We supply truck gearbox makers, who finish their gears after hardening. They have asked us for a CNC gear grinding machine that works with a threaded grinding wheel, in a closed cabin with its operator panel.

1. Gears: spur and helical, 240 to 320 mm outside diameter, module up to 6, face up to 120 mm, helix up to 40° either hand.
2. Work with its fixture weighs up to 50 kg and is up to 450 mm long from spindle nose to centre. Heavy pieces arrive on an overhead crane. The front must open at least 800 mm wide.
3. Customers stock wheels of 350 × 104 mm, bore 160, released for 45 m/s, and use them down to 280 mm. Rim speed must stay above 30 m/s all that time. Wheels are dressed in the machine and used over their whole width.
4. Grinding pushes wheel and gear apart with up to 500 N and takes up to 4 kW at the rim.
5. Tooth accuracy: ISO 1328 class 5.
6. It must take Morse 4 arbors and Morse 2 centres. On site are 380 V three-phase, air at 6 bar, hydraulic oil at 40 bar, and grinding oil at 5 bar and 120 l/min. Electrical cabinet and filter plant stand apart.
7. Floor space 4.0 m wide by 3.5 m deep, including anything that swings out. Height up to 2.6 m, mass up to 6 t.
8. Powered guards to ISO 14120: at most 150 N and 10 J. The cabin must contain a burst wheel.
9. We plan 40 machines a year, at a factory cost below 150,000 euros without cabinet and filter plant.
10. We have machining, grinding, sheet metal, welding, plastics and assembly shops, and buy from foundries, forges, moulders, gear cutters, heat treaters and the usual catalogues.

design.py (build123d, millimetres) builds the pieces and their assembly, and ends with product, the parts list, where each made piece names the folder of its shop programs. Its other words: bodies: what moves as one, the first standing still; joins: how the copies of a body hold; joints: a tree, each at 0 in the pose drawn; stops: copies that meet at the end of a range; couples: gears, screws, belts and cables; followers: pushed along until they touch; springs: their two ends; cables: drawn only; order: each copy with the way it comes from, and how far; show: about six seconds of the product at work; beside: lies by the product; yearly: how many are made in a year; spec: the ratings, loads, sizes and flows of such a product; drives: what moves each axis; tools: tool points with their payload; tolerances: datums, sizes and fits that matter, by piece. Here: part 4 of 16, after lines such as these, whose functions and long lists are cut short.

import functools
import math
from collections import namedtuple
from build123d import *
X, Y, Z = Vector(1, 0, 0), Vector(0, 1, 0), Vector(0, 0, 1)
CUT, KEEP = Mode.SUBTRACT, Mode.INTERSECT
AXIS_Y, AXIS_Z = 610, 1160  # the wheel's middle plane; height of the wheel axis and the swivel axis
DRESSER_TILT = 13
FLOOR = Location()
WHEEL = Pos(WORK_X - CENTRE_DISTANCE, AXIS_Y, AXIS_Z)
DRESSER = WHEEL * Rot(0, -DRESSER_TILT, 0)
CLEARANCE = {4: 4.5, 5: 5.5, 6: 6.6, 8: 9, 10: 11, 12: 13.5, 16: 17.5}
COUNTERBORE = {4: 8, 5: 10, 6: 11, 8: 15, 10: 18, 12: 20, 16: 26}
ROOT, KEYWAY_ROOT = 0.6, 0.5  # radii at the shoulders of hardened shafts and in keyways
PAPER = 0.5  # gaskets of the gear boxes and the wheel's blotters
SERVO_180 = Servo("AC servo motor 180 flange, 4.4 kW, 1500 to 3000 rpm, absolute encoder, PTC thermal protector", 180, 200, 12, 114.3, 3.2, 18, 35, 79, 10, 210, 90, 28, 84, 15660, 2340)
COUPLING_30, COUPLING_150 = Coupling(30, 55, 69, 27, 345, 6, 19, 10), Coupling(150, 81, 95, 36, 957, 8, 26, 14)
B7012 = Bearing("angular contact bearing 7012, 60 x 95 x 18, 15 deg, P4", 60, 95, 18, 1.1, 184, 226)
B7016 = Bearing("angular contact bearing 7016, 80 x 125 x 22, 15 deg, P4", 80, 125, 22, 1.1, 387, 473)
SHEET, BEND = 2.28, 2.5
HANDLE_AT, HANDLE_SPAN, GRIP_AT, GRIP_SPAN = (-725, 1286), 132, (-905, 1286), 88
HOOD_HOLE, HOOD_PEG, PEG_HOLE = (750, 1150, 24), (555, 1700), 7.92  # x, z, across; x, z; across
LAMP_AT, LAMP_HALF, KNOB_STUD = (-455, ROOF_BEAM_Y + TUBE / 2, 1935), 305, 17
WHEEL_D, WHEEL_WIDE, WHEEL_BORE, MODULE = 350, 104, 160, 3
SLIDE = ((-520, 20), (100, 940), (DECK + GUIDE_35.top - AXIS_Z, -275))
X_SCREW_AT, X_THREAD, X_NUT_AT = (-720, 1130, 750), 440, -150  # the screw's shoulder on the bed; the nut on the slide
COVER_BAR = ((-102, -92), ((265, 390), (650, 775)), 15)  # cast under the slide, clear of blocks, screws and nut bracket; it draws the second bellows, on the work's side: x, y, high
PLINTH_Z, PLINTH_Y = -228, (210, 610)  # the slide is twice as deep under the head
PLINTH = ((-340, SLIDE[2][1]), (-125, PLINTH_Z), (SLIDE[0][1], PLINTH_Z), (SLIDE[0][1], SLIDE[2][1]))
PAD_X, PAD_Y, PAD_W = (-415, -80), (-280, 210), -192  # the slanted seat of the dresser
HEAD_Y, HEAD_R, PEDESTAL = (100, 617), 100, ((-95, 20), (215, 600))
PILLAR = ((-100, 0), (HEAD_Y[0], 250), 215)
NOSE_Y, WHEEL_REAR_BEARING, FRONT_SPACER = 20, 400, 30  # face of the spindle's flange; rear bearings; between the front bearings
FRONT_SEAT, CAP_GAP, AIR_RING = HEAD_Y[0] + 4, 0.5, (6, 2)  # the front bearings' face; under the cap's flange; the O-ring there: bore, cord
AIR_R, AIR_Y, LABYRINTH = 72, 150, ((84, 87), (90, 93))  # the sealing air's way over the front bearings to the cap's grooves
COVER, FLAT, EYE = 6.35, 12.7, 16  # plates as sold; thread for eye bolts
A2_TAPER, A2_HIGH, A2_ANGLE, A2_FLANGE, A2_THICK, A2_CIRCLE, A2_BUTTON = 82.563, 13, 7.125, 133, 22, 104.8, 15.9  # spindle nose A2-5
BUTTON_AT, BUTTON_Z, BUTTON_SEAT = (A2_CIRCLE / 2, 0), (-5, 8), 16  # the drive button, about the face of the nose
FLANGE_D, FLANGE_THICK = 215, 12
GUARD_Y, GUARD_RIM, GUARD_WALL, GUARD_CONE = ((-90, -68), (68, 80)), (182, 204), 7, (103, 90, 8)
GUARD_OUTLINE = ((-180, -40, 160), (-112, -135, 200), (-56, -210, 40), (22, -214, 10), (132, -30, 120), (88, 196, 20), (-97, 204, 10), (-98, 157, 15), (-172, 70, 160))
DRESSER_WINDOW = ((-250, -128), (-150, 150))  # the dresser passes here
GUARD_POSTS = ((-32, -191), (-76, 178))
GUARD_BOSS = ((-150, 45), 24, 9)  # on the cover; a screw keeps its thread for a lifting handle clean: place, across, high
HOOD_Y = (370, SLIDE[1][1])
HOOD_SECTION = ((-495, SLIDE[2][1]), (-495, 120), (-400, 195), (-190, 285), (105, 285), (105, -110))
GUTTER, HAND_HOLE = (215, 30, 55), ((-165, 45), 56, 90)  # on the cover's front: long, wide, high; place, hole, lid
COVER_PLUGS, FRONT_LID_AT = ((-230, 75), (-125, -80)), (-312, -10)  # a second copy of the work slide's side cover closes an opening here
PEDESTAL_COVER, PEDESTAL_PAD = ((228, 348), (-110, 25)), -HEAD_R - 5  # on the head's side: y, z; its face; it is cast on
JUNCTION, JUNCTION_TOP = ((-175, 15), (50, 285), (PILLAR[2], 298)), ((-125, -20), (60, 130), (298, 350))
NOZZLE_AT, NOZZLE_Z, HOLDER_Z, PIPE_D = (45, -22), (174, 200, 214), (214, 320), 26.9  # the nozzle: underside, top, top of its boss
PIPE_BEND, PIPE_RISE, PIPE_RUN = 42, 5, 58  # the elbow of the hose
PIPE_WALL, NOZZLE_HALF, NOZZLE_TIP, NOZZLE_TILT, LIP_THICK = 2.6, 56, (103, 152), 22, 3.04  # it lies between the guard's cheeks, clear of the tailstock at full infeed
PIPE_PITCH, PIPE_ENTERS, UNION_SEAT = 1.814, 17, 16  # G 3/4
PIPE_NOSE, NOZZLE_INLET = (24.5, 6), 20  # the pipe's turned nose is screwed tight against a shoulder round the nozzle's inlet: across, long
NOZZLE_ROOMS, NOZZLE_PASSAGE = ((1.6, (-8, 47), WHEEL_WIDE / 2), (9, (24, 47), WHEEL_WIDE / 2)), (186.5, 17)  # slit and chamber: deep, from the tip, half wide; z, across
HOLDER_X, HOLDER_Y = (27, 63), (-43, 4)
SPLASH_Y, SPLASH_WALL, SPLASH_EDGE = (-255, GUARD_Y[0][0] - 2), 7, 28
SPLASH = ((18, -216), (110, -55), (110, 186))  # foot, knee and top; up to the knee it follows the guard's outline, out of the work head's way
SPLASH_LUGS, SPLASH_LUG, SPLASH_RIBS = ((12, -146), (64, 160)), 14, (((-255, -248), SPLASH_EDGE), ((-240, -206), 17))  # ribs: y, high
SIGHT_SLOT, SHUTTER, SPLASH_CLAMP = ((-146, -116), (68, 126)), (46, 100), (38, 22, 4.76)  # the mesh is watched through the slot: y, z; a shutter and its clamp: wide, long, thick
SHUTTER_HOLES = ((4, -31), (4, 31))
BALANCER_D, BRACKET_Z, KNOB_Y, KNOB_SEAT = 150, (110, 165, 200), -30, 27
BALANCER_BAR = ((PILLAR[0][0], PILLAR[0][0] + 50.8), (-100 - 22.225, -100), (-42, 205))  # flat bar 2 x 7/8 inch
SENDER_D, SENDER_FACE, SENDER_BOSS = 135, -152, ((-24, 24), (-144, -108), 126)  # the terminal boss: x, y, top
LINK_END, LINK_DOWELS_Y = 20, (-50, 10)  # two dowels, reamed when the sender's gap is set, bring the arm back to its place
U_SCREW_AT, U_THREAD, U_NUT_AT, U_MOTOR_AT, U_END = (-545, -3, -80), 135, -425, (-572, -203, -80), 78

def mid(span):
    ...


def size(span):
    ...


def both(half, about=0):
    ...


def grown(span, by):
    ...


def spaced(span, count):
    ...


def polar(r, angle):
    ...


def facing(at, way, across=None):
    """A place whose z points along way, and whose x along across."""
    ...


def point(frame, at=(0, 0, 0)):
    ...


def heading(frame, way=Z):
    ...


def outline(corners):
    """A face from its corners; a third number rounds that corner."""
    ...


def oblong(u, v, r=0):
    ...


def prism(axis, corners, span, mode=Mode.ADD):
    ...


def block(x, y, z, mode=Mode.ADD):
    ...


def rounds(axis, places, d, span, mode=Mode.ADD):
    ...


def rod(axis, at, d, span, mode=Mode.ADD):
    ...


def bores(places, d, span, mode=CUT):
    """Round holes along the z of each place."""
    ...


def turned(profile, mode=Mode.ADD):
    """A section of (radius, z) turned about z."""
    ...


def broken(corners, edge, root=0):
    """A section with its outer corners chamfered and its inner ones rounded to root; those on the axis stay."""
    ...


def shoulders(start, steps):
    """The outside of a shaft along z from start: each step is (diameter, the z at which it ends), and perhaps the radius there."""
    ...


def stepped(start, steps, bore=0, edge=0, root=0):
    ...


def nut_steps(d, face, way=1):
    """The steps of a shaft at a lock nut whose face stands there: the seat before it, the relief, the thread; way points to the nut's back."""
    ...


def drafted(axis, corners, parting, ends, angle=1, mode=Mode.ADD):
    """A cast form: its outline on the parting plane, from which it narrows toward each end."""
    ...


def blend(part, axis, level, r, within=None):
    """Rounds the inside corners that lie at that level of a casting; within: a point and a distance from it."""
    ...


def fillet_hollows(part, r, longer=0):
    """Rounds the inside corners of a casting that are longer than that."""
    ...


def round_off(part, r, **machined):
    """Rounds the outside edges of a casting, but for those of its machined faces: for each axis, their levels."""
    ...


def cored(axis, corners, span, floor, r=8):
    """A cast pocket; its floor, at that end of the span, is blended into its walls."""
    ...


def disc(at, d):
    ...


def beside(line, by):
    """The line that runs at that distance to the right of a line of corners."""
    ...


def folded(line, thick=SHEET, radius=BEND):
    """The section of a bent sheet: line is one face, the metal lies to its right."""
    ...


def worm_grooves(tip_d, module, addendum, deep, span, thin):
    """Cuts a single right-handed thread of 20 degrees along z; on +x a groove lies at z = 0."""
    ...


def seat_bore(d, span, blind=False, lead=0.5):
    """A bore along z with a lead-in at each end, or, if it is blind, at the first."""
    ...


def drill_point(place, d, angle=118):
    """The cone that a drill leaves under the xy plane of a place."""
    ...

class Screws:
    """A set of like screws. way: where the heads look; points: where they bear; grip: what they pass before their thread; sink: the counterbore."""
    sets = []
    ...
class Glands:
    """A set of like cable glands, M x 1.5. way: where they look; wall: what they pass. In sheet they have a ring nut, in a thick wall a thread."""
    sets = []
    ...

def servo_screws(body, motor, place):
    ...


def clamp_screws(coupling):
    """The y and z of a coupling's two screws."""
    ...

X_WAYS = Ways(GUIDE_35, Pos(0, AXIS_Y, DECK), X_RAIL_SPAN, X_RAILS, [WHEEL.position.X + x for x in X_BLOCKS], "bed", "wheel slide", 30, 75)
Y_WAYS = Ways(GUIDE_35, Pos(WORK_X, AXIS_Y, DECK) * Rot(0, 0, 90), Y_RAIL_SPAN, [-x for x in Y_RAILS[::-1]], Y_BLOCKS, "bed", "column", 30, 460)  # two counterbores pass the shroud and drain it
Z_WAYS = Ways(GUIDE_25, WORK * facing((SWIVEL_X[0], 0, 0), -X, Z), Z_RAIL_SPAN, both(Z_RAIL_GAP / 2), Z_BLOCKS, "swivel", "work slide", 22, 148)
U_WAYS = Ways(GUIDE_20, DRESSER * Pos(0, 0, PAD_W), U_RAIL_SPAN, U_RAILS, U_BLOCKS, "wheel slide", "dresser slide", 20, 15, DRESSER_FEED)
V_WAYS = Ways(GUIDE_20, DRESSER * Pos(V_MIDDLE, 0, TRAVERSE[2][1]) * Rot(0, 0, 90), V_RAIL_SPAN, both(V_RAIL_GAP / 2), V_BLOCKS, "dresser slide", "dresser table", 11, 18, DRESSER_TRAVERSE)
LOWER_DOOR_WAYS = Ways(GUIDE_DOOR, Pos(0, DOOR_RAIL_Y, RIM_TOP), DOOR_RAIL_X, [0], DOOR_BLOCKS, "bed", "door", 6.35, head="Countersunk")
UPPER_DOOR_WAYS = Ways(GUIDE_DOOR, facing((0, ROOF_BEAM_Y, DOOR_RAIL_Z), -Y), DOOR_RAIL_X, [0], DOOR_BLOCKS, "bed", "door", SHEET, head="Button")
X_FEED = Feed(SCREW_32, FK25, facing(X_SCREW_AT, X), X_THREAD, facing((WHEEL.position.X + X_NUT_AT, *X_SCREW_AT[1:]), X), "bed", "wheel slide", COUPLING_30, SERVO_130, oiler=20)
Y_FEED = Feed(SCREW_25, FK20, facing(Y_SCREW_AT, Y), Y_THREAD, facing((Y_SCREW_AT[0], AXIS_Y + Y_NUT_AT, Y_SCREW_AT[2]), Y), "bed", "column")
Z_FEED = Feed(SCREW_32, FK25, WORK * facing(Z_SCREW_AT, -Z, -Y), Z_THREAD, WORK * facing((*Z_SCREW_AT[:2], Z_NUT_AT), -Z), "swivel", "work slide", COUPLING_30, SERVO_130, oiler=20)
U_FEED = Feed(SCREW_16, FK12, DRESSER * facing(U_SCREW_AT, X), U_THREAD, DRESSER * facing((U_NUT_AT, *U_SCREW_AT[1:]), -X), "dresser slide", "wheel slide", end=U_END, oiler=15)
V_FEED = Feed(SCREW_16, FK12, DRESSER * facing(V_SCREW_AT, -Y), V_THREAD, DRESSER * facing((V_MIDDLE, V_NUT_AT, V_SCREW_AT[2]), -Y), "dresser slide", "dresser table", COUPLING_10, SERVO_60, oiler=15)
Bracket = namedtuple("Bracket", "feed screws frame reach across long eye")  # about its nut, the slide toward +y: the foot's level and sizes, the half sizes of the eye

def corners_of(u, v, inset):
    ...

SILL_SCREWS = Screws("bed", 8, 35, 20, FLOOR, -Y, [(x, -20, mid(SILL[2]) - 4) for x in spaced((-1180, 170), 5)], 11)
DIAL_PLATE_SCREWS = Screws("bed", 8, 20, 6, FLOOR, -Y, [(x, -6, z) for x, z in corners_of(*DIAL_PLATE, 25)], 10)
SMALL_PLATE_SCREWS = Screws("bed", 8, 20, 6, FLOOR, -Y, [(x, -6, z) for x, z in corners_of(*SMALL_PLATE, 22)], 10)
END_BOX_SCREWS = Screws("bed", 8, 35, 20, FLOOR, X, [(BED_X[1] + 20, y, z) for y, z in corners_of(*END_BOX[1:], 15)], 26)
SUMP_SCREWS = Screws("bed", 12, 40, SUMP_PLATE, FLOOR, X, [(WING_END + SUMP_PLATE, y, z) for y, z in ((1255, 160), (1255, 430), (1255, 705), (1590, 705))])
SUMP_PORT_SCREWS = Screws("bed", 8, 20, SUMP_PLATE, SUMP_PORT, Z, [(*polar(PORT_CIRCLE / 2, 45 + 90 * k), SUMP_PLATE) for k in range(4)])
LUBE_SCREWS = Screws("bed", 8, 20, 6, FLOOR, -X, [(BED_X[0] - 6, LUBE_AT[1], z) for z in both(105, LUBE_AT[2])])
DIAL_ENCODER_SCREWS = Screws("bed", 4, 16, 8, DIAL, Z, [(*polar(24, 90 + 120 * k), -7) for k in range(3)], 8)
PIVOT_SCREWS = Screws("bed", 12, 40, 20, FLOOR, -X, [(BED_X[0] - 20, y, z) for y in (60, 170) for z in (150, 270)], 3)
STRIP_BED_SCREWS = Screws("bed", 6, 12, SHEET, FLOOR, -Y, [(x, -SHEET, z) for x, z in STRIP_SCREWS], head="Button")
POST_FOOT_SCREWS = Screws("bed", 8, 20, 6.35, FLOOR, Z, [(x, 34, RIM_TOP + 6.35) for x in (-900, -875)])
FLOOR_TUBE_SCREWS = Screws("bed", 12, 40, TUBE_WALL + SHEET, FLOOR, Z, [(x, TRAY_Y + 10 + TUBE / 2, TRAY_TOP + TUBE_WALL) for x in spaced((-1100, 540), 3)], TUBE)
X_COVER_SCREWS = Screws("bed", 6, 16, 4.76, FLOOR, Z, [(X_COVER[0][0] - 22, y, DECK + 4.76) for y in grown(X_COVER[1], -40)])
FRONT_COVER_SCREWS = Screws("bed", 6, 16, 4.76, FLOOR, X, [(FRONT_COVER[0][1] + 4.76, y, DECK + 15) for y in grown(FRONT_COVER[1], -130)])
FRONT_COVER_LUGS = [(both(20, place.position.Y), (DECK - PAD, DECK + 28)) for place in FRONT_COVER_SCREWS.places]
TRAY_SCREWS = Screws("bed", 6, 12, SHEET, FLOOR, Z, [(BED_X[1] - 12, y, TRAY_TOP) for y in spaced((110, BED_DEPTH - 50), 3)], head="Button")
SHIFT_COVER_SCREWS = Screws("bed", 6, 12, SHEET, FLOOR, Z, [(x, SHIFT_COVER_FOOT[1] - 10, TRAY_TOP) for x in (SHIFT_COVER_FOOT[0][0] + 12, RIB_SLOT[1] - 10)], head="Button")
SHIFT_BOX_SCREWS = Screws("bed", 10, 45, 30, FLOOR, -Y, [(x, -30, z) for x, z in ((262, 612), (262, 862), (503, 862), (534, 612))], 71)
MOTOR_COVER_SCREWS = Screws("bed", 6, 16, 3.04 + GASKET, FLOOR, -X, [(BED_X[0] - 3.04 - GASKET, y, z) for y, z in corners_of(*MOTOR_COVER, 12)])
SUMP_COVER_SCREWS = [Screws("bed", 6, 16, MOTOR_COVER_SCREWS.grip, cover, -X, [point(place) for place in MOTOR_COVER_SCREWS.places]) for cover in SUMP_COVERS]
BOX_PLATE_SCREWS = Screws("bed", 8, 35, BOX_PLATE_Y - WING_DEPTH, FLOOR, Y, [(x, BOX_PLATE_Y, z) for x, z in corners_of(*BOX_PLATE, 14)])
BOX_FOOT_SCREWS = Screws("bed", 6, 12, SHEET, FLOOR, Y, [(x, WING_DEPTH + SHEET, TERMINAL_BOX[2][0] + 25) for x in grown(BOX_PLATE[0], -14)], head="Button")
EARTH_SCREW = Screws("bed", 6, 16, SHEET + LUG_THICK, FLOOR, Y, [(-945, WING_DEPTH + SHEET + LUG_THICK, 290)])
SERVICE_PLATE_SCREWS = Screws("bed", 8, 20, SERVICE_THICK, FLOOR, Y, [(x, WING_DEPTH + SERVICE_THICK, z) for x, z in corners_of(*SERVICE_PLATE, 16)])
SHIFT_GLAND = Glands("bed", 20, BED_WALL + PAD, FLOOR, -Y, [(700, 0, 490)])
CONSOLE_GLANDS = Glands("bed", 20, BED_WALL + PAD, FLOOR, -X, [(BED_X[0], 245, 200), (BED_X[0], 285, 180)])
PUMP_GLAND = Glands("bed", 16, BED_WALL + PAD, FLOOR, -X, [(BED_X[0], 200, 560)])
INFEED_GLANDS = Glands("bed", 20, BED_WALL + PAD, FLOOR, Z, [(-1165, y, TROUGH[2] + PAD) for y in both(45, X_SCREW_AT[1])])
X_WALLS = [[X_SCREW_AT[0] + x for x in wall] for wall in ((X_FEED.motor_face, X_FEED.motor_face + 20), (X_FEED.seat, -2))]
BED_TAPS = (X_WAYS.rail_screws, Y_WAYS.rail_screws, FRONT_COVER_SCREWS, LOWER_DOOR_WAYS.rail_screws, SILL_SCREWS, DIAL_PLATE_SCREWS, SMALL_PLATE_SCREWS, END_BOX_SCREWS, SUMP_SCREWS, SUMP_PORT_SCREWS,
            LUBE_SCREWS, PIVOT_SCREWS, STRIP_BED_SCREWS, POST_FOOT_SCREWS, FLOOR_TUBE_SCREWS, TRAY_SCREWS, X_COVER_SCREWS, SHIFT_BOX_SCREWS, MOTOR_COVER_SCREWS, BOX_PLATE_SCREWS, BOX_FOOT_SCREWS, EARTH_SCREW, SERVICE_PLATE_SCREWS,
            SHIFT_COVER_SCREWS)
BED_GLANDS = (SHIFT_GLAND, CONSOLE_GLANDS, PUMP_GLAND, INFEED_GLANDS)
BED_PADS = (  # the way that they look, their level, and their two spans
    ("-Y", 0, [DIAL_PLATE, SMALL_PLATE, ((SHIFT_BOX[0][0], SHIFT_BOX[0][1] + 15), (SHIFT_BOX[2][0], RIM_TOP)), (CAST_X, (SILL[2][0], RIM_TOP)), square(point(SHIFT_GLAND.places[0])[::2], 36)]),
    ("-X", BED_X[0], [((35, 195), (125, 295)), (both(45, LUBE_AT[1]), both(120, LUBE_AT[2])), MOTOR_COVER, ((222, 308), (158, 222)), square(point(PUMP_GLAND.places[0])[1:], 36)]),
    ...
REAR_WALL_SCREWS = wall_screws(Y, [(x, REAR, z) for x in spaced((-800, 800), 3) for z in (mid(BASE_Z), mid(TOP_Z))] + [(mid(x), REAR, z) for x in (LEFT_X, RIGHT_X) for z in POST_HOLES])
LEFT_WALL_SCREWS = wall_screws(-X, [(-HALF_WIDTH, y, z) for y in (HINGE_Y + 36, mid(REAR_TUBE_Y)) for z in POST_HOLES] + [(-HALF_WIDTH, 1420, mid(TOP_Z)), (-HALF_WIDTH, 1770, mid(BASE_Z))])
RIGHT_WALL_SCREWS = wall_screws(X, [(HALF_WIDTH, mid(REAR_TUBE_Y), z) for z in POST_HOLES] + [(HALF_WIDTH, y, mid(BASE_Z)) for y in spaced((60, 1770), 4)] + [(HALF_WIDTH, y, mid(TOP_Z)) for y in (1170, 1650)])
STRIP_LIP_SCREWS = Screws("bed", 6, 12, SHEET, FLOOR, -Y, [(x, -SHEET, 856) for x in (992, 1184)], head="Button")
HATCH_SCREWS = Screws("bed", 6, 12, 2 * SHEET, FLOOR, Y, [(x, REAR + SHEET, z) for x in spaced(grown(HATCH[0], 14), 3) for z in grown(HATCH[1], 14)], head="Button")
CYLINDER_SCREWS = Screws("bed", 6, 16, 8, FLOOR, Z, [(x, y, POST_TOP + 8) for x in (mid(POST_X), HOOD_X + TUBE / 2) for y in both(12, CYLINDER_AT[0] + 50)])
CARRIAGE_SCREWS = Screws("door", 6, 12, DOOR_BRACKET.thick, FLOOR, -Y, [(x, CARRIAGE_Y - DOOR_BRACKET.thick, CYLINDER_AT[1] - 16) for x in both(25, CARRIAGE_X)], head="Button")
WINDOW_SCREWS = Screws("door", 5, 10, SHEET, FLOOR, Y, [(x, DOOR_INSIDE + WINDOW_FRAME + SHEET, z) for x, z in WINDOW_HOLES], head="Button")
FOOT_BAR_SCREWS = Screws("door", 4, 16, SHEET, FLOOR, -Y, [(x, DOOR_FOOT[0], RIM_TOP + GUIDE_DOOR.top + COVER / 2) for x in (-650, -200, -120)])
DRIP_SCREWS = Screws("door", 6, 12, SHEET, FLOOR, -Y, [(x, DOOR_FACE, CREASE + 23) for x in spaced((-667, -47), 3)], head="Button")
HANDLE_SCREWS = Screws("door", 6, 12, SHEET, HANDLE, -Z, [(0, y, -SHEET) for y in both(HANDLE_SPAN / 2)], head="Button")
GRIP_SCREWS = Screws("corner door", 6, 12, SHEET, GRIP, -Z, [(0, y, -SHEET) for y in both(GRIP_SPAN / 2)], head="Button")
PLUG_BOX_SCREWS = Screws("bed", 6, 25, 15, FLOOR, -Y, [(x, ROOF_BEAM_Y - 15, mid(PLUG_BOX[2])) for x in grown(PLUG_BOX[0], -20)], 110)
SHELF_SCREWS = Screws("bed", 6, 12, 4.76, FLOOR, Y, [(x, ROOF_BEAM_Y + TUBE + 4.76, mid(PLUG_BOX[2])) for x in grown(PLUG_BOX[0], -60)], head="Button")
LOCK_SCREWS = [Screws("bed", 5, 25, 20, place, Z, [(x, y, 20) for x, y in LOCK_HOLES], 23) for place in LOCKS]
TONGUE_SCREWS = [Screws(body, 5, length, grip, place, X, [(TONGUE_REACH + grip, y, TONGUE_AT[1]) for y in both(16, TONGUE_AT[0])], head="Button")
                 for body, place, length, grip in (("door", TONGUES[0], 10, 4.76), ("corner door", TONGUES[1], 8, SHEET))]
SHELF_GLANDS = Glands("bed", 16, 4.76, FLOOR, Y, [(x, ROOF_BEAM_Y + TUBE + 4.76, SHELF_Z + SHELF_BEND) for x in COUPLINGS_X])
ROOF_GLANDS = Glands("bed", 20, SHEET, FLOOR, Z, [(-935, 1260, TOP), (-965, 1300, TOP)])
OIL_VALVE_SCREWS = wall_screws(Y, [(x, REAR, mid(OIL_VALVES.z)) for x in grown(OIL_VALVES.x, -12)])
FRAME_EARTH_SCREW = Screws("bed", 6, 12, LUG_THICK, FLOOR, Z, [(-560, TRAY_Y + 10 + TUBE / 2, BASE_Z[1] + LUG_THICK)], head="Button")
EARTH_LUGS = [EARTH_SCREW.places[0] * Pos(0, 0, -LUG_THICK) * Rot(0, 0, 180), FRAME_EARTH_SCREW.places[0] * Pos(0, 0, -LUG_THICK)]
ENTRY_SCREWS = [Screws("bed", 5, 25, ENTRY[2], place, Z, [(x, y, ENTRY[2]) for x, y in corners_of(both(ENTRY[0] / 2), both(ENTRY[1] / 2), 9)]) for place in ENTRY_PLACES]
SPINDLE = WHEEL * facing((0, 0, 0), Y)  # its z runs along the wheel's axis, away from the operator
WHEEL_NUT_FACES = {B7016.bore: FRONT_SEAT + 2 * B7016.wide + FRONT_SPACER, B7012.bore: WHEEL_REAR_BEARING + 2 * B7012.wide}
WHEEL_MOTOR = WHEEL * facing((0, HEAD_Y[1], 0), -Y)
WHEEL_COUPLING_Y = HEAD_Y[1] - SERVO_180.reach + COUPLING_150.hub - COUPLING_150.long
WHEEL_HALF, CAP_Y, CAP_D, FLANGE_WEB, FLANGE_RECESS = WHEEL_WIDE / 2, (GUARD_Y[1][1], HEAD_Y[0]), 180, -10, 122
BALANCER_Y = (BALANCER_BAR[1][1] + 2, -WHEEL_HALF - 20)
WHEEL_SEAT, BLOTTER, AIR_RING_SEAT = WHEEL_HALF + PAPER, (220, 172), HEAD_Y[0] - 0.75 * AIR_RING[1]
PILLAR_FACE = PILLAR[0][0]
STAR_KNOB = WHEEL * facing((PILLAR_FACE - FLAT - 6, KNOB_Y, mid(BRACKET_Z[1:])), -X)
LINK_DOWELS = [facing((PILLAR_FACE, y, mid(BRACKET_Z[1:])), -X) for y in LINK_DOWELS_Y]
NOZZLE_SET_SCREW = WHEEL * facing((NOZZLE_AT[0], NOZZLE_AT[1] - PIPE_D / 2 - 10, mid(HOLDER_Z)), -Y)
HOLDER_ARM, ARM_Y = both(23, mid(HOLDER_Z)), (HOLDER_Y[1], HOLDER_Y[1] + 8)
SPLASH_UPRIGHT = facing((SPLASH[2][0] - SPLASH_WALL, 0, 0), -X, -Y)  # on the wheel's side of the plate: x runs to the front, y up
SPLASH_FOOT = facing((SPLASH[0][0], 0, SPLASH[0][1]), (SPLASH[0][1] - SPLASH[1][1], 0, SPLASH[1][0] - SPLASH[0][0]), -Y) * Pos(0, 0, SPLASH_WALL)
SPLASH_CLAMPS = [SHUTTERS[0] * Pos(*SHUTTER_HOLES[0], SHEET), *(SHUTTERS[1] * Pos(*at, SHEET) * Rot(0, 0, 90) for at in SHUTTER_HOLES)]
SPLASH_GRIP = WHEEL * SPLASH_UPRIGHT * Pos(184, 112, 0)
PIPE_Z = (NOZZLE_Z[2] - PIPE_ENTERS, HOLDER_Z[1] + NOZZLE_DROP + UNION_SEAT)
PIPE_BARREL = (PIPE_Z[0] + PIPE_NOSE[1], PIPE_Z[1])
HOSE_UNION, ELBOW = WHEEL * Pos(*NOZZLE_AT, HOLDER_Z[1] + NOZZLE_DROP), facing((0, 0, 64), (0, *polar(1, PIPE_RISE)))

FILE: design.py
NOZZLE_FACE = Pos(NOZZLE_TIP[0], 0, NOZZLE_TIP[1]) * Rot(0, 90 - NOZZLE_TILT, 0) * Rot(0, 0, 180)  # its x runs up the slanted face
NOZZLE_LONG = (NOZZLE_Z[1] - NOZZLE_TIP[1]) / math.cos(math.radians(NOZZLE_TILT))
CONDUIT_GLANDS = [Glands("wheel slide", 20, 7, WHEEL, way * Y, [(mid(JUNCTION_TOP[0]), y, JUNCTION_TOP[2][0] + 24)]) for y, way in zip(JUNCTION_TOP[1], (-1, 1))]
PURGE_COUPLING, CAP_PLUG = WHEEL * facing((PILLAR_FACE, AIR_Y, AIR_R), -X), WHEEL * Pos(0, mid(LABYRINTH[1]), CAP_D / 2 - 0.5)
CONTACT_SENSOR = WHEEL * facing((PAD_X[0], -200, SLIDE[2][0] + 14), -X)
COVER_CONDUIT_GLAND = Glands("wheel slide", 20, SHEET, WHEEL, -Y, [(-175, HOOD_Y[0], 150)])
COVER_FRONT_GLANDS = Glands("wheel slide", 20, SHEET, WHEEL, -Y, [(-400, HOOD_Y[0], -150), (-450, HOOD_Y[0], -200)])
COVER_BACK_GLANDS = Glands("wheel slide", 20, SHEET, WHEEL, Y, [(x, HOOD_Y[1] + SHEET, -88) for x in spaced((-255, -175), 3)])


def ring_of(r, count, z, first=0):
    return [(*polar(r, first + 360 * k / count), z) for k in range(count)]


X_BRACKET_SCREWS = Screws("wheel slide", 12, 40, 20, WHEEL, Z, [(X_NUT_AT + x, y, SLIDE[2][0] + 20) for x in (2, 35) for y in both(62, X_SCREW_AT[1] - AXIS_Y)], 75)
PEDESTAL_SCREWS = Screws("wheel slide", 16, 90, 63, WHEEL, -Z, [(x, y, PLINTH_Z - 63) for x in grown(PEDESTAL[0], -20) for y in spaced(grown(PEDESTAL[1], -35), 3)], 32)
WHEEL_CAP_SCREWS = Screws("wheel slide", 8, 25, 11, SPINDLE, -Z, ring_of(80, 6, CAP_Y[1] - 11), 10)
WHEEL_MOTOR_SCREWS = servo_screws("wheel slide", SERVO_180, WHEEL_MOTOR)
GUARD_SCREWS = Screws("wheel slide", 8, 35, 22, SPINDLE, -Z, ring_of(108, 4, CAP_Y[1] - 22, 45), 11)
GUARD_COVER_SCREWS = Screws("wheel slide", 12, 40, size(GUARD_Y[0]) - 4, WHEEL, -Y, [(x, GUARD_Y[0][0] + 4, z) for x, z in GUARD_POSTS], 4)
NOSE_SCREWS = Screws("wheel spindle", 10, 45, NOSE_Y - FLANGE_WEB, SPINDLE, -Z, ring_of(A2_CIRCLE / 2, 6, FLANGE_WEB, 30))
BUTTON_SCREW = Screws("wheel spindle", 6, 16, 6.5, SPINDLE * Pos(*BUTTON_AT, NOSE_Y), -Z, [(0, 0, BUTTON_Z[1] - 6.5)], 7)
A2_HOLES = [polar(A2_CIRCLE / 2, 30 * k) for k in range(1, 12)]
CLAMP_SCREWS = Screws("wheel spindle", 8, 35, 12, SPINDLE, -Z, ring_of(70, 6, -WHEEL_HALF - 10), 11)
BALANCER_SCREWS = Screws("wheel spindle", 6, 25, 14, SPINDLE, -Z, ring_of(52, 3, BALANCER_Y[1] - 14, 30), 13)
BRACKET_SCREWS = Screws("wheel slide", 8, 25, FLAT, WHEEL, -X, [(PILLAR_FACE - FLAT, y, z) for y, z in corners_of((100, 190), BRACKET_Z[::2], 20)])
BAR_SCREWS = Screws("wheel slide", 6, 25, 12, WHEEL, -X, [(PILLAR_FACE - 12, mid(BALANCER_BAR[1]), z) for z in grown(BRACKET_Z[1:], -9)], 19)
SENDER_SCREWS = Screws("wheel slide", 5, 25, 10, WHEEL, -Y, [(-58, BALANCER_BAR[1][0] - 10, z) for z in both(16)], BALANCER_BAR[1][0] - 10 - SENDER_FACE)
JUNCTION_SCREWS = Screws("wheel slide", 8, 35, 15, WHEEL, Z, [(mid(PILLAR[0]), y, PILLAR[2] + 15) for y in (160, 230)], 70)
JUNCTION_LID_SCREWS = Screws("wheel slide", 5, 16, COVER, WHEEL, -X, [(JUNCTION[0][0], y, z) for y in spaced(grown(JUNCTION[1], -7), 4) for z in grown(JUNCTION[2], -5)])
TOP_BOX_SCREWS = Screws("wheel slide", 5, 16, 9, WHEEL, Z, [(x, mid(JUNCTION_TOP[1]), JUNCTION_TOP[2][0] + 9) for x in grown(JUNCTION_TOP[0], -8)], 45)
HOLDER_SCREWS = Screws("wheel slide", 8, 25, 12, WHEEL, X, [(JUNCTION[0][1] + 12, y, 268) for y in (80, 105)])
NOZZLE_SCREWS = Screws("wheel slide", 6, 16, size(ARM_Y), WHEEL, Y, [(NOZZLE_AT[0], ARM_Y[1], z) for z in grown(HOLDER_ARM, -9)])
SPLASH_SCREWS = Screws("wheel slide", 8, 25, 10, WHEEL, -Y, [(x, SPLASH_Y[1] - 10, z) for x, z in SPLASH_LUGS], 2)
SPLASH_CLAMP_SCREWS = [Screws("wheel slide", 6, 16, SPLASH_CLAMP[2] + SHEET, WHEEL, heading(places[0]), [point(place, (0, 0, SPLASH_CLAMP[2])) for place in places]) for places in (SPLASH_CLAMPS[:1], SPLASH_CLAMPS[1:])]
SPLASH_GRIP_SCREWS = Screws("wheel slide", 6, 12, 3, SPLASH_GRIP, -Z, [(0, y, -3) for y in both(GRIP_SPAN / 2)], SPLASH_WALL - 3, head="Button")
HEAD_COVER_SCREWS = Screws("wheel slide", 6, 12, SHEET, WHEEL, Z, [(SLIDE[0][0] + 10, y, SLIDE[2][1] + SHEET) for y in spaced(grown(HOOD_Y, -40), 3)], head="Button")
HEAD_BACK_SCREWS = Screws("wheel slide", 6, 12, SHEET, WHEEL, Y, [(x, HOOD_Y[1] + SHEET, mid(SLIDE[2])) for x in (-380, -20)], head="Button")
HAND_HOLE_LID = WHEEL * facing((HAND_HOLE[0][0], HOOD_Y[0], HAND_HOLE[0][1]), -Y)
HAND_HOLE_SCREWS = Screws("wheel slide", 5, 8, SHEET, HAND_HOLE_LID, Z, ring_of(HAND_HOLE[2] / 2 - 8, 3, SHEET, 90), head="Button")
PEDESTAL_COVER_SCREWS = Screws("wheel slide", 6, 12, 0, WHEEL, -X, [(PEDESTAL_PAD, y, -20) for y in grown(PEDESTAL_COVER[0], -18)], head="Button")
GUARD_PLUG_SCREW = Screws("wheel slide", 8, 20, 0, WHEEL, -Y, [(GUARD_BOSS[0][0], GUARD_Y[0][0] - GUARD_BOSS[2], GUARD_BOSS[0][1])])
BAR_KNOB = Pos(*map(mid, BALANCER_BAR[:2]), BALANCER_BAR[2][1])
GUTTER_AT = WHEEL * Pos(HOOD_SECTION[2][0], HOOD_Y[0], HOOD_SECTION[2][1]) * Rot(0, -(Vector(HOOD_SECTION[3]) - Vector(HOOD_SECTION[2])).get_angle(X), 0)
PEDESTAL_DOWELS = [Pos(mid(PEDESTAL[0]), y, PLINTH_Z) for y in grown(PEDESTAL[1], -25)]
DOWEL_SLOT = oblong(both(10.02 / 2, mid(PEDESTAL[0])), both(7, PEDESTAL_DOWELS[1].position.Y), 4.5)  # the rear dowel only squares the head
DOWEL_SLOT_Z = (PLINTH_Z, PLINTH_Z + 16)
BALANCING_HOLES = [SPINDLE * Rot(0, 0, 90 + 120 * k) * facing((FLANGE_D / 2, 0, -WHEEL_SEAT - FLANGE_THICK / 2), X) for k in range(3)]
BALANCING_DEEP, BALANCING_PAIR = 26, (12, 2)  # in each hole a set screw as the weight, and a second jammed on it
U_BRACKET_SCREWS = Screws("wheel slide", 8, 35, 18, DRESSER, Z, [(U_NUT_AT - 18, y, PAD_W + 18) for y in both(42, U_SCREW_AT[1])])
X_BRACKET = Bracket(X_FEED, X_BRACKET_SCREWS, X_FEED.nut, AXIS_Z + SLIDE[2][0] - X_SCREW_AT[2], both(78), 70, (45, 43))
SLIDE_EYES = [Pos(x, y, SLIDE[2][1]) for x, y in ((-470, 520), (-385, 290), (-300, 860))]
HEAD_EYE, COUPLING_KEYS = Pos(0, 320, HEAD_R + 8), [Pos(x, WHEEL_COUPLING_Y + y, HEAD_R) for x, y in clamp_screws(COUPLING_150)]
HEAD_BORES = ((B7016.outside, (HEAD_Y[0], WHEEL_NUT_FACES[B7016.bore])), (112, (HEAD_Y[0], WHEEL_REAR_BEARING)), (B7012.outside, HEAD_Y), (SERVO_180.spigot, (HEAD_Y[1], HEAD_Y[1] - 4)))


def pad_edge():
    tilt = math.radians(DRESSER_TILT)
    return [(x, (PAD_W + x * math.sin(tilt)) / math.cos(tilt)) for x in PAD_X]


def wheel_slide_casting():
    x, y, z = SLIDE
    with BuildPart(mode=Mode.PRIVATE) as slide:
        prism("Z", oblong(x, y, 15), z)
        block(PAD_X, (y[0], PAD_Y[1]), z, CUT)
        prism("Y", [(PAD_X[1], z[0]), (PAD_X[0], z[0]), *pad_edge()], PAD_Y)
        fillet(slide.edges().filter_by(Axis.Z).group_by(Axis.Y)[0], 15)
        for cell in ((PAD_Y[0] + 22, -100), (-82, y[0] - 20)):
            prism("Y", [(PAD_X[1] - 22, z[0]), (-330, z[0]), (-330, z[0] + 22, 10), (PAD_X[1] - 22, z[0] + 75, 10)], cell, CUT)  # cored
        prism("Y", PLINTH, PLINTH_Y)
        for length in COVER_BAR[1]:
            block(COVER_BAR[0], length, (z[0] - COVER_BAR[2], z[0]))
    return slide.part


def make_wheel_slide():
    with BuildPart() as slide:
        add(wheel_slide_casting())
        for held in (X_WAYS.block_screws, X_BRACKET_SCREWS, PEDESTAL_SCREWS):
            held.clear(WHEEL)
        bores([WHEEL.inverse() * CONTACT_SENSOR], 8, (-16, 0))
        bores(SLIDE_EYES, EYE, (-32, 0))
        bores(PEDESTAL_DOWELS, 9.98, (-19, 0))
        for held in (U_WAYS.rail_screws, U_WAYS.stop_screws, U_BRACKET_SCREWS, HEAD_COVER_SCREWS, HEAD_BACK_SCREWS, METERING_SCREWS[0]):
            held.tap(WHEEL)
    return slide.part


def wheel_head_casting():
    (front, back), seat, flange = HEAD_Y, HEAD_Y[0] + 28, both(SERVO_180.square / 2 + 2)
    with BuildPart(mode=Mode.PRIVATE) as head:
        rod("Y", (0, 0), 2 * HEAD_R, HEAD_Y)
        prism("Z", oblong(*PEDESTAL, 12), (PLINTH_Z, 0))
        fillet_hollows(head, 10)
        rod("Y", (0, 0), 240, (front, seat))  # for the guard
        blend(head, "Y", seat, 6)
        prism("Y", oblong(flange, flange, 10), (back - 30, back))
        prism("Z", oblong(*PILLAR[:2])[:2] + oblong(*PILLAR[:2], 12)[2:], (0, PILLAR[2]))
        bores([HEAD_EYE], 40, (-20, 0), Mode.ADD)
        prism("X", oblong(*PEDESTAL_COVER, 15), (PEDESTAL_PAD, PEDESTAL[0][0] + 10))
        for cell in ((PEDESTAL[1][0] + 60, mid(PEDESTAL[1]) - 25), (mid(PEDESTAL[1]) + 25, PEDESTAL[1][1] - 60)):
            cored("Z", oblong(grown(PEDESTAL[0], -18), cell, 12), (PLINTH_Z, -HEAD_R), 1)
        cored("X", oblong((front + 45, PILLAR[1][1] - 22), (HEAD_R + 20, PILLAR[2] - 28), 15), (PILLAR_FACE + 25, PILLAR[0][1]), 0)
    return head.part


def make_wheel_head():
    with BuildPart() as head:
        add(wheel_head_casting())
        for d, span in HEAD_BORES:
            rod("Y", (0, 0), d, sorted(span), CUT)
        bores(COUPLING_KEYS, 16, (-HEAD_R, 0))  # for the key to the coupling
        bores([HEAD_EYE], EYE, (-32, 0))
        bores(PEDESTAL_DOWELS[:1], 10.02, (0, 19))
        prism("Z", DOWEL_SLOT, DOWEL_SLOT_Z, CUT)
        bores([WHEEL.inverse() * PURGE_COUPLING], 12, (-12, 0))
        bores([WHEEL.inverse() * PURGE_COUPLING], 8, (PILLAR_FACE - 4, 0))
        rod("Y", (0, AIR_R), 5, (HEAD_Y[0], AIR_Y), CUT)
        for held in (PEDESTAL_SCREWS, WHEEL_CAP_SCREWS, WHEEL_MOTOR_SCREWS, GUARD_SCREWS, BRACKET_SCREWS, JUNCTION_SCREWS, PEDESTAL_COVER_SCREWS):
            held.tap(WHEEL)
    return head.part


def nose_taper(high):
    return [(A2_TAPER / 2 - high * math.tan(math.radians(A2_ANGLE)), NOSE_Y - high), (A2_TAPER / 2, NOSE_Y)]


def make_wheel_spindle():  # nose A2-5 to ISO 702-1
    (front, front_nut), (rear, rear_nut), flange = *WHEEL_NUT_FACES.items(), (NOSE_Y, NOSE_Y + A2_THICK)
    steps = [(A2_FLANGE, flange[1]), (96, FRONT_SEAT), *nut_steps(front, front_nut), (72, WHEEL_REAR_BEARING), *nut_steps(rear, rear_nut), (SERVO_180.shaft, WHEEL_COUPLING_Y + COUPLING_150.hub)]
    with BuildPart() as spindle:
        turned(broken([(0, NOSE_Y - A2_HIGH), *nose_taper(A2_HIGH), *shoulders(NOSE_Y, steps), (0, steps[-1][1])], 1, ROOT))
        rounds("Z", A2_HOLES, 10, flange, CUT)
        rod("Z", BUTTON_AT, BUTTON_SEAT, (NOSE_Y, NOSE_Y + BUTTON_Z[1]), CUT)
        rod("Z", BUTTON_AT, BUTTON_SCREW.d, flange, CUT)
        drill_point(facing((0, 0, NOSE_Y - A2_HIGH), -Z), 6, 90)  # centre hole
    return spindle.part


def make_bearing_spacer(outside, bore):  # the two are ground as a pair, to set the preload
    with BuildPart() as spacer:
        stepped(0, [(outside, FRONT_SPACER)], bore, 0.5)
    return spacer.part


def make_drive_button():
    (front, back), d = BUTTON_Z, BUTTON_SCREW.d
    inside = shoulders(front, [(COUNTERBORE[d], back - BUTTON_SCREW.grip), (CLEARANCE[d], back)])
    with BuildPart() as button:
        turned(broken([(A2_BUTTON / 2, back), (A2_BUTTON / 2, front), *inside], 0.5, 0.5))
    return button.part


def make_wheel_bearing_cap():  # its flange stands clear, so that its spigot clamps the outer rings
    feed, back = facing((0, -CAP_D / 2, mid(LABYRINTH[1])), -Y), CAP_Y[1] - CAP_GAP
    with BuildPart() as cap:
        stepped(CAP_Y[0], [(CAP_D, back), (B7016.outside - 0.04, FRONT_SEAT)], 96.6, 0.5)
        for span in (*LABYRINTH, (FRONT_SEAT - 3, FRONT_SEAT)):
            rod("Z", (0, 0), 108, span, CUT)
        rod("Z", (0, -AIR_R), 5, (LABYRINTH[1][0], back), CUT)
        rod("Z", (0, -AIR_R), AIR_RING[0] + 2 * AIR_RING[1], (AIR_RING_SEAT, back), CUT)
        bores([feed], 6, (-14, 0))
        bores([feed], 5, (-CAP_D / 2, 0))
        WHEEL_CAP_SCREWS.clear()
    return cap.part


@functools.cache
def make_o_ring(bore, cord):  # ISO 3601; the small one carries the sealing air over the cap's gap
    with BuildPart() as ring:
        Torus((bore + cord) / 2, cord / 2)
    return ring.part

def make_wheel_flange():  # seat 160 for the wheel, socket A2-5
    front, back, seat, socket = 2 - WHEEL_HALF, WHEEL_SEAT + FLANGE_THICK, WHEEL_BORE / 2, nose_taper(A2_HIGH + 2)
    outside = [(seat, front), (seat, WHEEL_SEAT), (FLANGE_D / 2, WHEEL_SEAT), (FLANGE_D / 2, back)]
    inside = [(A2_FLANGE / 2 + 1, back), (A2_FLANGE / 2 + 1, NOSE_Y), *socket[::-1], (30, socket[0][1]), (30, FLANGE_WEB), (FLANGE_RECESS / 2, FLANGE_WEB), (FLANGE_RECESS / 2, front)]
    with BuildPart() as flange:
        turned(broken(outside + inside, 1, ROOT))
        rod("Z", BUTTON_AT, 16.5, (NOSE_Y - 6.5, NOSE_Y), CUT)
        NOSE_SCREWS.clear()
        CLAMP_SCREWS.tap()
    return flange.part


def make_wheel_clamp_ring():
    with BuildPart() as ring:
        stepped(BALANCER_Y[1], [(WHEEL_BORE, -WHEEL_SEAT - FLANGE_THICK), (FLANGE_D, -WHEEL_SEAT), (FLANGE_RECESS - 0.06, 8 - WHEEL_HALF)], 80.05, 1)
        bores([SPINDLE.inverse() * place for place in BALANCING_HOLES], 6, (-BALANCING_DEEP, 0))
        CLAMP_SCREWS.clear()
        BALANCER_SCREWS.tap()
    return ring.part


def make_grinding_wheel():
    with BuildPart() as wheel:
        stepped(-WHEEL_HALF, [(WHEEL_D, WHEEL_HALF)])
        seat_bore(WHEEL_BORE + 0.2, both(WHEEL_HALF), lead=1)
        worm_grooves(WHEEL_D, MODULE, 1.25 * MODULE, 2.5 * MODULE, both(WHEEL_HALF), 0.2)
        for z in (-WHEEL_SEAT, WHEEL_HALF):  # its blotters spread the flanges' pressure
            stepped(z, [(BLOTTER[0], z + PAPER)], BLOTTER[1])
    return wheel.part


def make_balancer():
    with BuildPart() as balancer:
        stepped(BALANCER_Y[0], [(BALANCER_D, BALANCER_Y[1]), (80, FLANGE_WEB - 15)])
        BALANCER_SCREWS.clear()
    return balancer.part


def make_balancer_sender():
    (x, y, top), face, r = SENDER_BOSS, SENDER_FACE, SENDER_D / 2
    with BuildPart() as sender:
        rod("Y", (0, 0), SENDER_D, (face, BALANCER_BAR[1][1]))
        chamfer(sender.edges().sort_by(Axis.Y)[0], 3)
        rod("Y", (0, 0), 102, (face, face + 8), CUT)
        rod("Y", (0, 0), 44, (face + 4, face + 8))
        rounds("Y", [polar(r - 10, 45 + 90 * k) for k in range(4)], 8, (face - 2, face))  # the screws of its front ring
        prism("Y", [(x[0] - 14, r - 14), (x[1] + 14, r - 14), (x[1], r + 14, 20), (x[1], top, 6), (x[0], top, 6), (x[0], r + 14, 20)], y)
        block(BALANCER_BAR[0], BALANCER_BAR[1], both(r), CUT)
        SENDER_SCREWS.clear()
    return sender.part


def sector(angles, r):
    return [(0, 0), *(polar(2 * r, a) for a in spaced(angles, 3))]


def wheel_guard_casting(bore=CAP_D + 0.2):
    inside = (GUARD_Y[0][1], GUARD_Y[1][0])
    with BuildPart(mode=Mode.PRIVATE) as guard:
        for angles in ((85, 121), (250, 280)):
            prism("Y", sector(angles, GUARD_RIM[1]), inside)
        rod("Y", (0, 0), 2 * GUARD_RIM[0], inside, CUT)
        rod("Y", (0, 0), 4 * GUARD_RIM[1], GUARD_Y[1])
        prism("Y", GUARD_OUTLINE, (inside[0], GUARD_Y[1][1]), KEEP)
        with Locations(Rot(0, -DRESSER_TILT, 0)):
            block(DRESSER_WINDOW[0], GUARD_Y[1], DRESSER_WINDOW[1], CUT)
        rod("Y", (0, 0), 236, CAP_Y)
        rod("Y", (0, 0), bore, CAP_Y, CUT)
        rod("Y", (0, 0), A2_FLANGE + 7, GUARD_Y[1], CUT)
    return guard.part


def make_wheel_guard():
    with BuildPart() as guard:
        add(wheel_guard_casting())
        GUARD_SCREWS.clear(WHEEL)
        GUARD_COVER_SCREWS.tap()
    return guard.part


def guard_cover_casting():
    """A dish: the dresser's cup runs out behind its face."""
    (face, back), floor = GUARD_Y[0], GUARD_Y[0][0] + GUARD_WALL
    with BuildPart(mode=Mode.PRIVATE) as room:
        prism("Y", [(*at, max(corner[2] - GUARD_WALL, 8)) for at, corner in zip(beside([c[:2] for c in (GUARD_OUTLINE[-1], *GUARD_OUTLINE, GUARD_OUTLINE[0])], -GUARD_WALL)[1:], GUARD_OUTLINE)], (floor, back))
        with Locations(Rot(0, -DRESSER_TILT, 0)):
            block(DRESSER_WINDOW[0], (floor, back), DRESSER_WINDOW[1])
        rounds("Y", GUARD_POSTS, 60, (floor, back), CUT)
        rounds("Y", SPLASH_LUGS, 20, (floor, back - 2), CUT)
    with BuildPart(mode=Mode.PRIVATE) as cover:
        prism("Y", GUARD_OUTLINE, GUARD_Y[0])
        with Locations(facing((0, face, 0), -Y)):
            Cone(*GUARD_CONE, align=(Align.CENTER, Align.CENTER, Align.MIN))
        round_off(cover, 4, Y=(back,))
        drafted("Y", disc(*GUARD_BOSS[:2]), face, [face - GUARD_BOSS[2]], 3)
        rounds("Y", SPLASH_LUGS, 2 * SPLASH_LUG, (SPLASH_Y[1], face))
        add(room.part, mode=CUT)
        rod("Y", (0, 0), WHEEL_BORE + 6, (face - GUARD_CONE[2], back), CUT)
    return cover.part


def make_guard_cover():
    with BuildPart() as cover:
        add(guard_cover_casting())
        GUARD_COVER_SCREWS.clear()
        rounds("Y", SPLASH_LUGS, SPLASH_SCREWS.d, (SPLASH_Y[1], GUARD_Y[0][1]), CUT)
        GUARD_PLUG_SCREW.tap()
    return cover.part


def splash_band(high):
    """The section of the plate, or of a rib that is so high."""
    return [*SPLASH, *beside(SPLASH, -high)[::-1]]


def splash_plate_casting():
    (right, top), lugs = SPLASH[2], (SPLASH_Y[1] - 12, SPLASH_Y[1])
    with BuildPart(mode=Mode.PRIVATE) as plate:
        prism("Y", splash_band(SPLASH_WALL), SPLASH_Y)
        for y, high in SPLASH_RIBS:
            prism("Y", splash_band(high), y)
        crest = beside(SPLASH, -SPLASH_RIBS[1][1])[1]
        chamfer([edge for y in SPLASH_RIBS[1][0] for edge in plate.edges().filter_by(Plane.XZ) if edge.distance_to((crest[0], y, crest[1])) < 1e-3], 8)
        block((right - SPLASH_EDGE, right), (SPLASH_Y[0], SPLASH_RIBS[1][0][1] + 8), (top - 8, top))
        block((right - 14, right), SPLASH_Y, (top - 12, top))
        for at, face in zip(SPLASH_LUGS, (SPLASH_FOOT, SPLASH_UPRIGHT)):
            lug = facing((at[0], lugs[0], at[1]), Y, heading(face, -Z))
            reach = point(face.inverse() * lug)[2] + 1
            extrude(lug * outline([(-SPLASH_LUG, -SPLASH_LUG, 12), (reach, -SPLASH_LUG - 4), (reach, SPLASH_LUG + 4), (-SPLASH_LUG, SPLASH_LUG, 12)]), size(lugs), dir=Y)
        prism("X", oblong(*SIGHT_SLOT, 8), (right - SPLASH_WALL, right), CUT)
    return plate.part


def make_splash_plate():
    with BuildPart() as plate:
        add(splash_plate_casting())
        for held in (SPLASH_SCREWS, SPLASH_GRIP_SCREWS):
            held.clear(WHEEL)
        for held in SPLASH_CLAMP_SCREWS:
            held.tap()
    return plate.part


@functools.cache
def make_splash_shutter():
    with BuildPart() as shutter:
        prism("Z", oblong(*(both(side / 2) for side in SHUTTER), 3), (0, SHEET))
        rounds("Z", SHUTTER_HOLES, CLEARANCE[6], (0, SHEET), CUT)
    return shutter.part


@functools.cache
def make_splash_clamp():  # about its screw
    wide, long, thick = SPLASH_CLAMP
    with BuildPart() as clamp:
        prism("Z", oblong(both(wide / 2), both(long / 2), 4), (0, thick))
        rod("Z", (0, 0), CLEARANCE[6], (0, thick), CUT)
    return clamp.part


def make_balancer_bracket():
    low, waist, top = BRACKET_Z
    with BuildPart() as bracket:
        prism("X", [(190, low, 4), (190, top, 4), (-60, top, 4), (-60, waist, 4), (100, waist, 8), (100, low, 4)], (PILLAR_FACE - FLAT, PILLAR_FACE))
        rod("X", (KNOB_Y, mid(BRACKET_Z[1:])), 12, (PILLAR_FACE - FLAT, PILLAR_FACE), CUT)
        bores(LINK_DOWELS, 5.98, (0, FLAT))
        BRACKET_SCREWS.clear()
    return bracket.part


def make_balancer_link():
    front = BALANCER_BAR[1][0]
    with BuildPart() as link:
        prism("Z", [(PILLAR_FACE - x, y) for x, y in ((30, LINK_END), (FLAT, LINK_END), (FLAT, -62), (0, -62), (0, front), (30, front))], BRACKET_Z[1:])
        bores([WHEEL.inverse() * STAR_KNOB], CLEARANCE[12], (-KNOB_STUD, 0))
        bores([WHEEL.inverse() * STAR_KNOB], KNOB_SEAT, (0, KNOB_STUD))
        bores(LINK_DOWELS, 6.02, (FLAT, 30))
        BAR_SCREWS.clear()
    return link.part


def make_balancer_bar():
    with BuildPart() as bar:
        block(*BALANCER_BAR)
        BAR_SCREWS.tap()
        SENDER_SCREWS.tap()
        bores([BAR_KNOB], 8, (-SCALE_LOCK_LONG - 4, 0))
    return bar.part


def junction_box_block(stock):
    (left, right), y, z = JUNCTION
    with BuildPart(mode=Mode.PRIVATE) as box:
        drafted("Z", oblong(grown((left + COVER, right), 1 + stock), y), mid(z), grown(z, stock))
    return box.part


def junction_box_casting(stock=0):
    """Its top, its bottom and its left and right sides are machined."""
    (left, right), y, z = JUNCTION
    with BuildPart(mode=Mode.PRIVATE) as box:
        add(junction_box_block(stock))
        prism("X", oblong(grown(y, -10), grown(z, -10), 8), (left - 5, right - 14), CUT)
        rounds("Z", [point(WHEEL.inverse() * p)[:2] for p in JUNCTION_SCREWS.places], 26, grown(z, -1))
        fillet_hollows(box, 3)
        if not stock:
            block((left + COVER, right), y, z, KEEP)
    return box.part


def make_junction_box():
    z = JUNCTION[2]
    with BuildPart() as box:
        add(junction_box_casting())
        rod("Z", (mid(JUNCTION_TOP[0]), mid(JUNCTION_TOP[1])), 40, (z[1] - 10, z[1]), CUT)
        JUNCTION_SCREWS.clear()
        for held in (JUNCTION_LID_SCREWS, TOP_BOX_SCREWS, HOLDER_SCREWS):
            held.tap()
    return box.part


def make_junction_lid():
    x, y, z = JUNCTION
    with BuildPart() as lid:
        prism("X", oblong(y, z, 3), (x[0], x[0] + COVER))
        JUNCTION_LID_SCREWS.clear()
    return lid.part


def make_cable_hood():
    x, y, z = JUNCTION_TOP
    with BuildPart() as hood:
        prism("Z", oblong(x, y, 4), z)
        prism("Z", oblong(grown(x, -18), grown(y, -6), 8.5), (z[0], z[1] - 6), CUT)
        for through in CONDUIT_GLANDS:
            through.seat()
        TOP_BOX_SCREWS.clear()
    return hood.part


def make_nozzle_holder():
    (left, right), (front, back) = HOLDER_X, HOLDER_Y
    with BuildPart() as holder:
        prism("Z", [(left, front, 12), (right, front, 12), (right, back - 12, 6), (right - 8, back, 2), (left + 8, back, 2), (left, back - 12, 6)], HOLDER_Z)
        rod("Z", NOZZLE_AT, PIPE_D + 0.1, HOLDER_Z, CUT)
        bores([WHEEL.inverse() * NOZZLE_SET_SCREW], 6, (-12, 0))
        NOZZLE_SCREWS.tap()
    return holder.part


def make_nozzle_arm():
    face, (front, back), right = JUNCTION[0][1], ARM_Y, HOLDER_X[1] - 6
    with BuildPart() as arm:
        prism("Z", [(face, front, 8), (right, front), (right, back, 3), (face + 12, back, 8.5), (face + 12, 120, 3), (face, 120)], HOLDER_ARM)
        for held in (NOZZLE_SCREWS, HOLDER_SCREWS):
            held.clear()
    return arm.part


def make_nozzle_pipe():  # 3/4 inch, threaded at both ends
    with BuildPart() as pipe:
        stepped(PIPE_Z[0], [(PIPE_NOSE[0], PIPE_BARREL[0]), (PIPE_D, PIPE_BARREL[1])], PIPE_D - 2 * PIPE_WALL)
    return pipe.part


def make_hose_union():  # a swept elbow; its nut screws on the pipe
    end = ELBOW * Pos(0, 0, PIPE_RUN)
    with BuildPart() as union:
        with BuildLine():
            FilletPolyline((0, 0, 20), ELBOW.position, end.position, radius=PIPE_BEND)
        with BuildSketch(Plane.XY.offset(20)):
            Circle(PIPE_D / 2)
            Circle(9.5, mode=CUT)
        sweep()
        for place in (FLOOR, end):
            extrude(place * outline([polar(18.5, 30 + 60 * k) for k in range(6)]), 20)
        bores([end], 28, (20, 30), Mode.ADD)
        bores([end], 44, (30, 85), Mode.ADD)
        bores([end], 19, (0, 85))
        rod("Z", (0, 0), PIPE_D, (0, UNION_SEAT), CUT)
        rod("Z", (0, 0), 19, (0, 20), CUT)
    return union.part


def nozzle_body():
    (low, top, boss), (left, right) = NOZZLE_Z, grown(HOLDER_X, 1)
    slant = [point(NOZZLE_FACE, (along, 0, -deep))[::2] for along, deep in ((NOZZLE_LONG, 0), (0, 0), (0, 4))]
    with BuildPart(mode=Mode.PRIVATE) as body:
        prism("Y", [*slant, (58, low, 40), (left, low + 2), (left, boss), (right, boss), (right, top, 8.5)], both(NOZZLE_HALF))
    return body.part


def nozzle_milled():
    with BuildPart(mode=Mode.PRIVATE) as milled:
        add(nozzle_body())
        for deep, along, half in NOZZLE_ROOMS:
            extrude(NOZZLE_FACE * outline(oblong(along, both(half), 6.5)), deep, both=True, mode=CUT)
    return milled.part


def make_nozzle():  # a slit as wide as the cut, aimed along the wheel into the mesh
    with BuildPart() as nozzle:
        add(nozzle_milled())
        rod("Z", NOZZLE_AT, PIPE_D, (PIPE_Z[0], NOZZLE_Z[2]), CUT)
        rod("Z", NOZZLE_AT, NOZZLE_INLET, (NOZZLE_PASSAGE[0], PIPE_Z[0]), CUT)
        rod("X", (NOZZLE_AT[1], NOZZLE_PASSAGE[0]), NOZZLE_PASSAGE[1], (NOZZLE_AT[0] - 8, NOZZLE_TIP[0]), CUT)
    return nozzle.part


def make_nozzle_lip():
    with BuildPart() as lip:
        block((0, NOZZLE_LONG - 1), both(NOZZLE_HALF), (0, LIP_THICK))
    return lip.part


def make_head_cover():
    foot = HOOD_SECTION[0][1] + SHEET
    with BuildPart() as cover:
        prism("Y", folded([(SLIDE[0][0], foot), (HOOD_SECTION[0][0], foot), *HOOD_SECTION[1:]]), (HOOD_Y[0] + SHEET, HOOD_Y[1]))
        HEAD_COVER_SCREWS.clear()
    return cover.part


def make_head_cover_front():
    left = -HEAD_R - 1
    with BuildPart() as front:
        prism("Y", [*HOOD_SECTION[:-1], (HOOD_SECTION[-1][0], 50), (0, 50), (left, 0), (left, SLIDE[2][1])], (HOOD_Y[0], HOOD_Y[0] + SHEET))
        rod("Y", (0, 0), 2 * HEAD_R + 2, grown(HOOD_Y, 1), CUT)
        prism("Y", oblong((-310, -150), (SLIDE[2][1] - 20, -125), 12), grown(HOOD_Y, 1), CUT)  # the dresser's traverse motor reaches in
        prism("Y", [(PLINTH[0][0] - 10, SLIDE[2][1]), *((x, z + 2) for x, z in PLINTH[1:3]), PLINTH[3]], grown(HOOD_Y, 1), CUT)
        rod("Y", *HAND_HOLE[:2], grown(HOOD_Y, 1), CUT)
        rounds("Y", COVER_PLUGS, HOOD_HOLE[2], grown(HOOD_Y, 1), CUT)
        prism("Y", oblong(*(both(size(span) / 2 - 22, at) for span, at in zip(SIDE_COVER[::-1], FRONT_LID_AT)), 10), grown(HOOD_Y, 1), CUT)
        for held in (HAND_HOLE_SCREWS, FRONT_LID_SCREWS):
            held.tap(WHEEL)
        for through in (COVER_CONDUIT_GLAND, COVER_FRONT_GLANDS):
            through.seat()
    return front.part
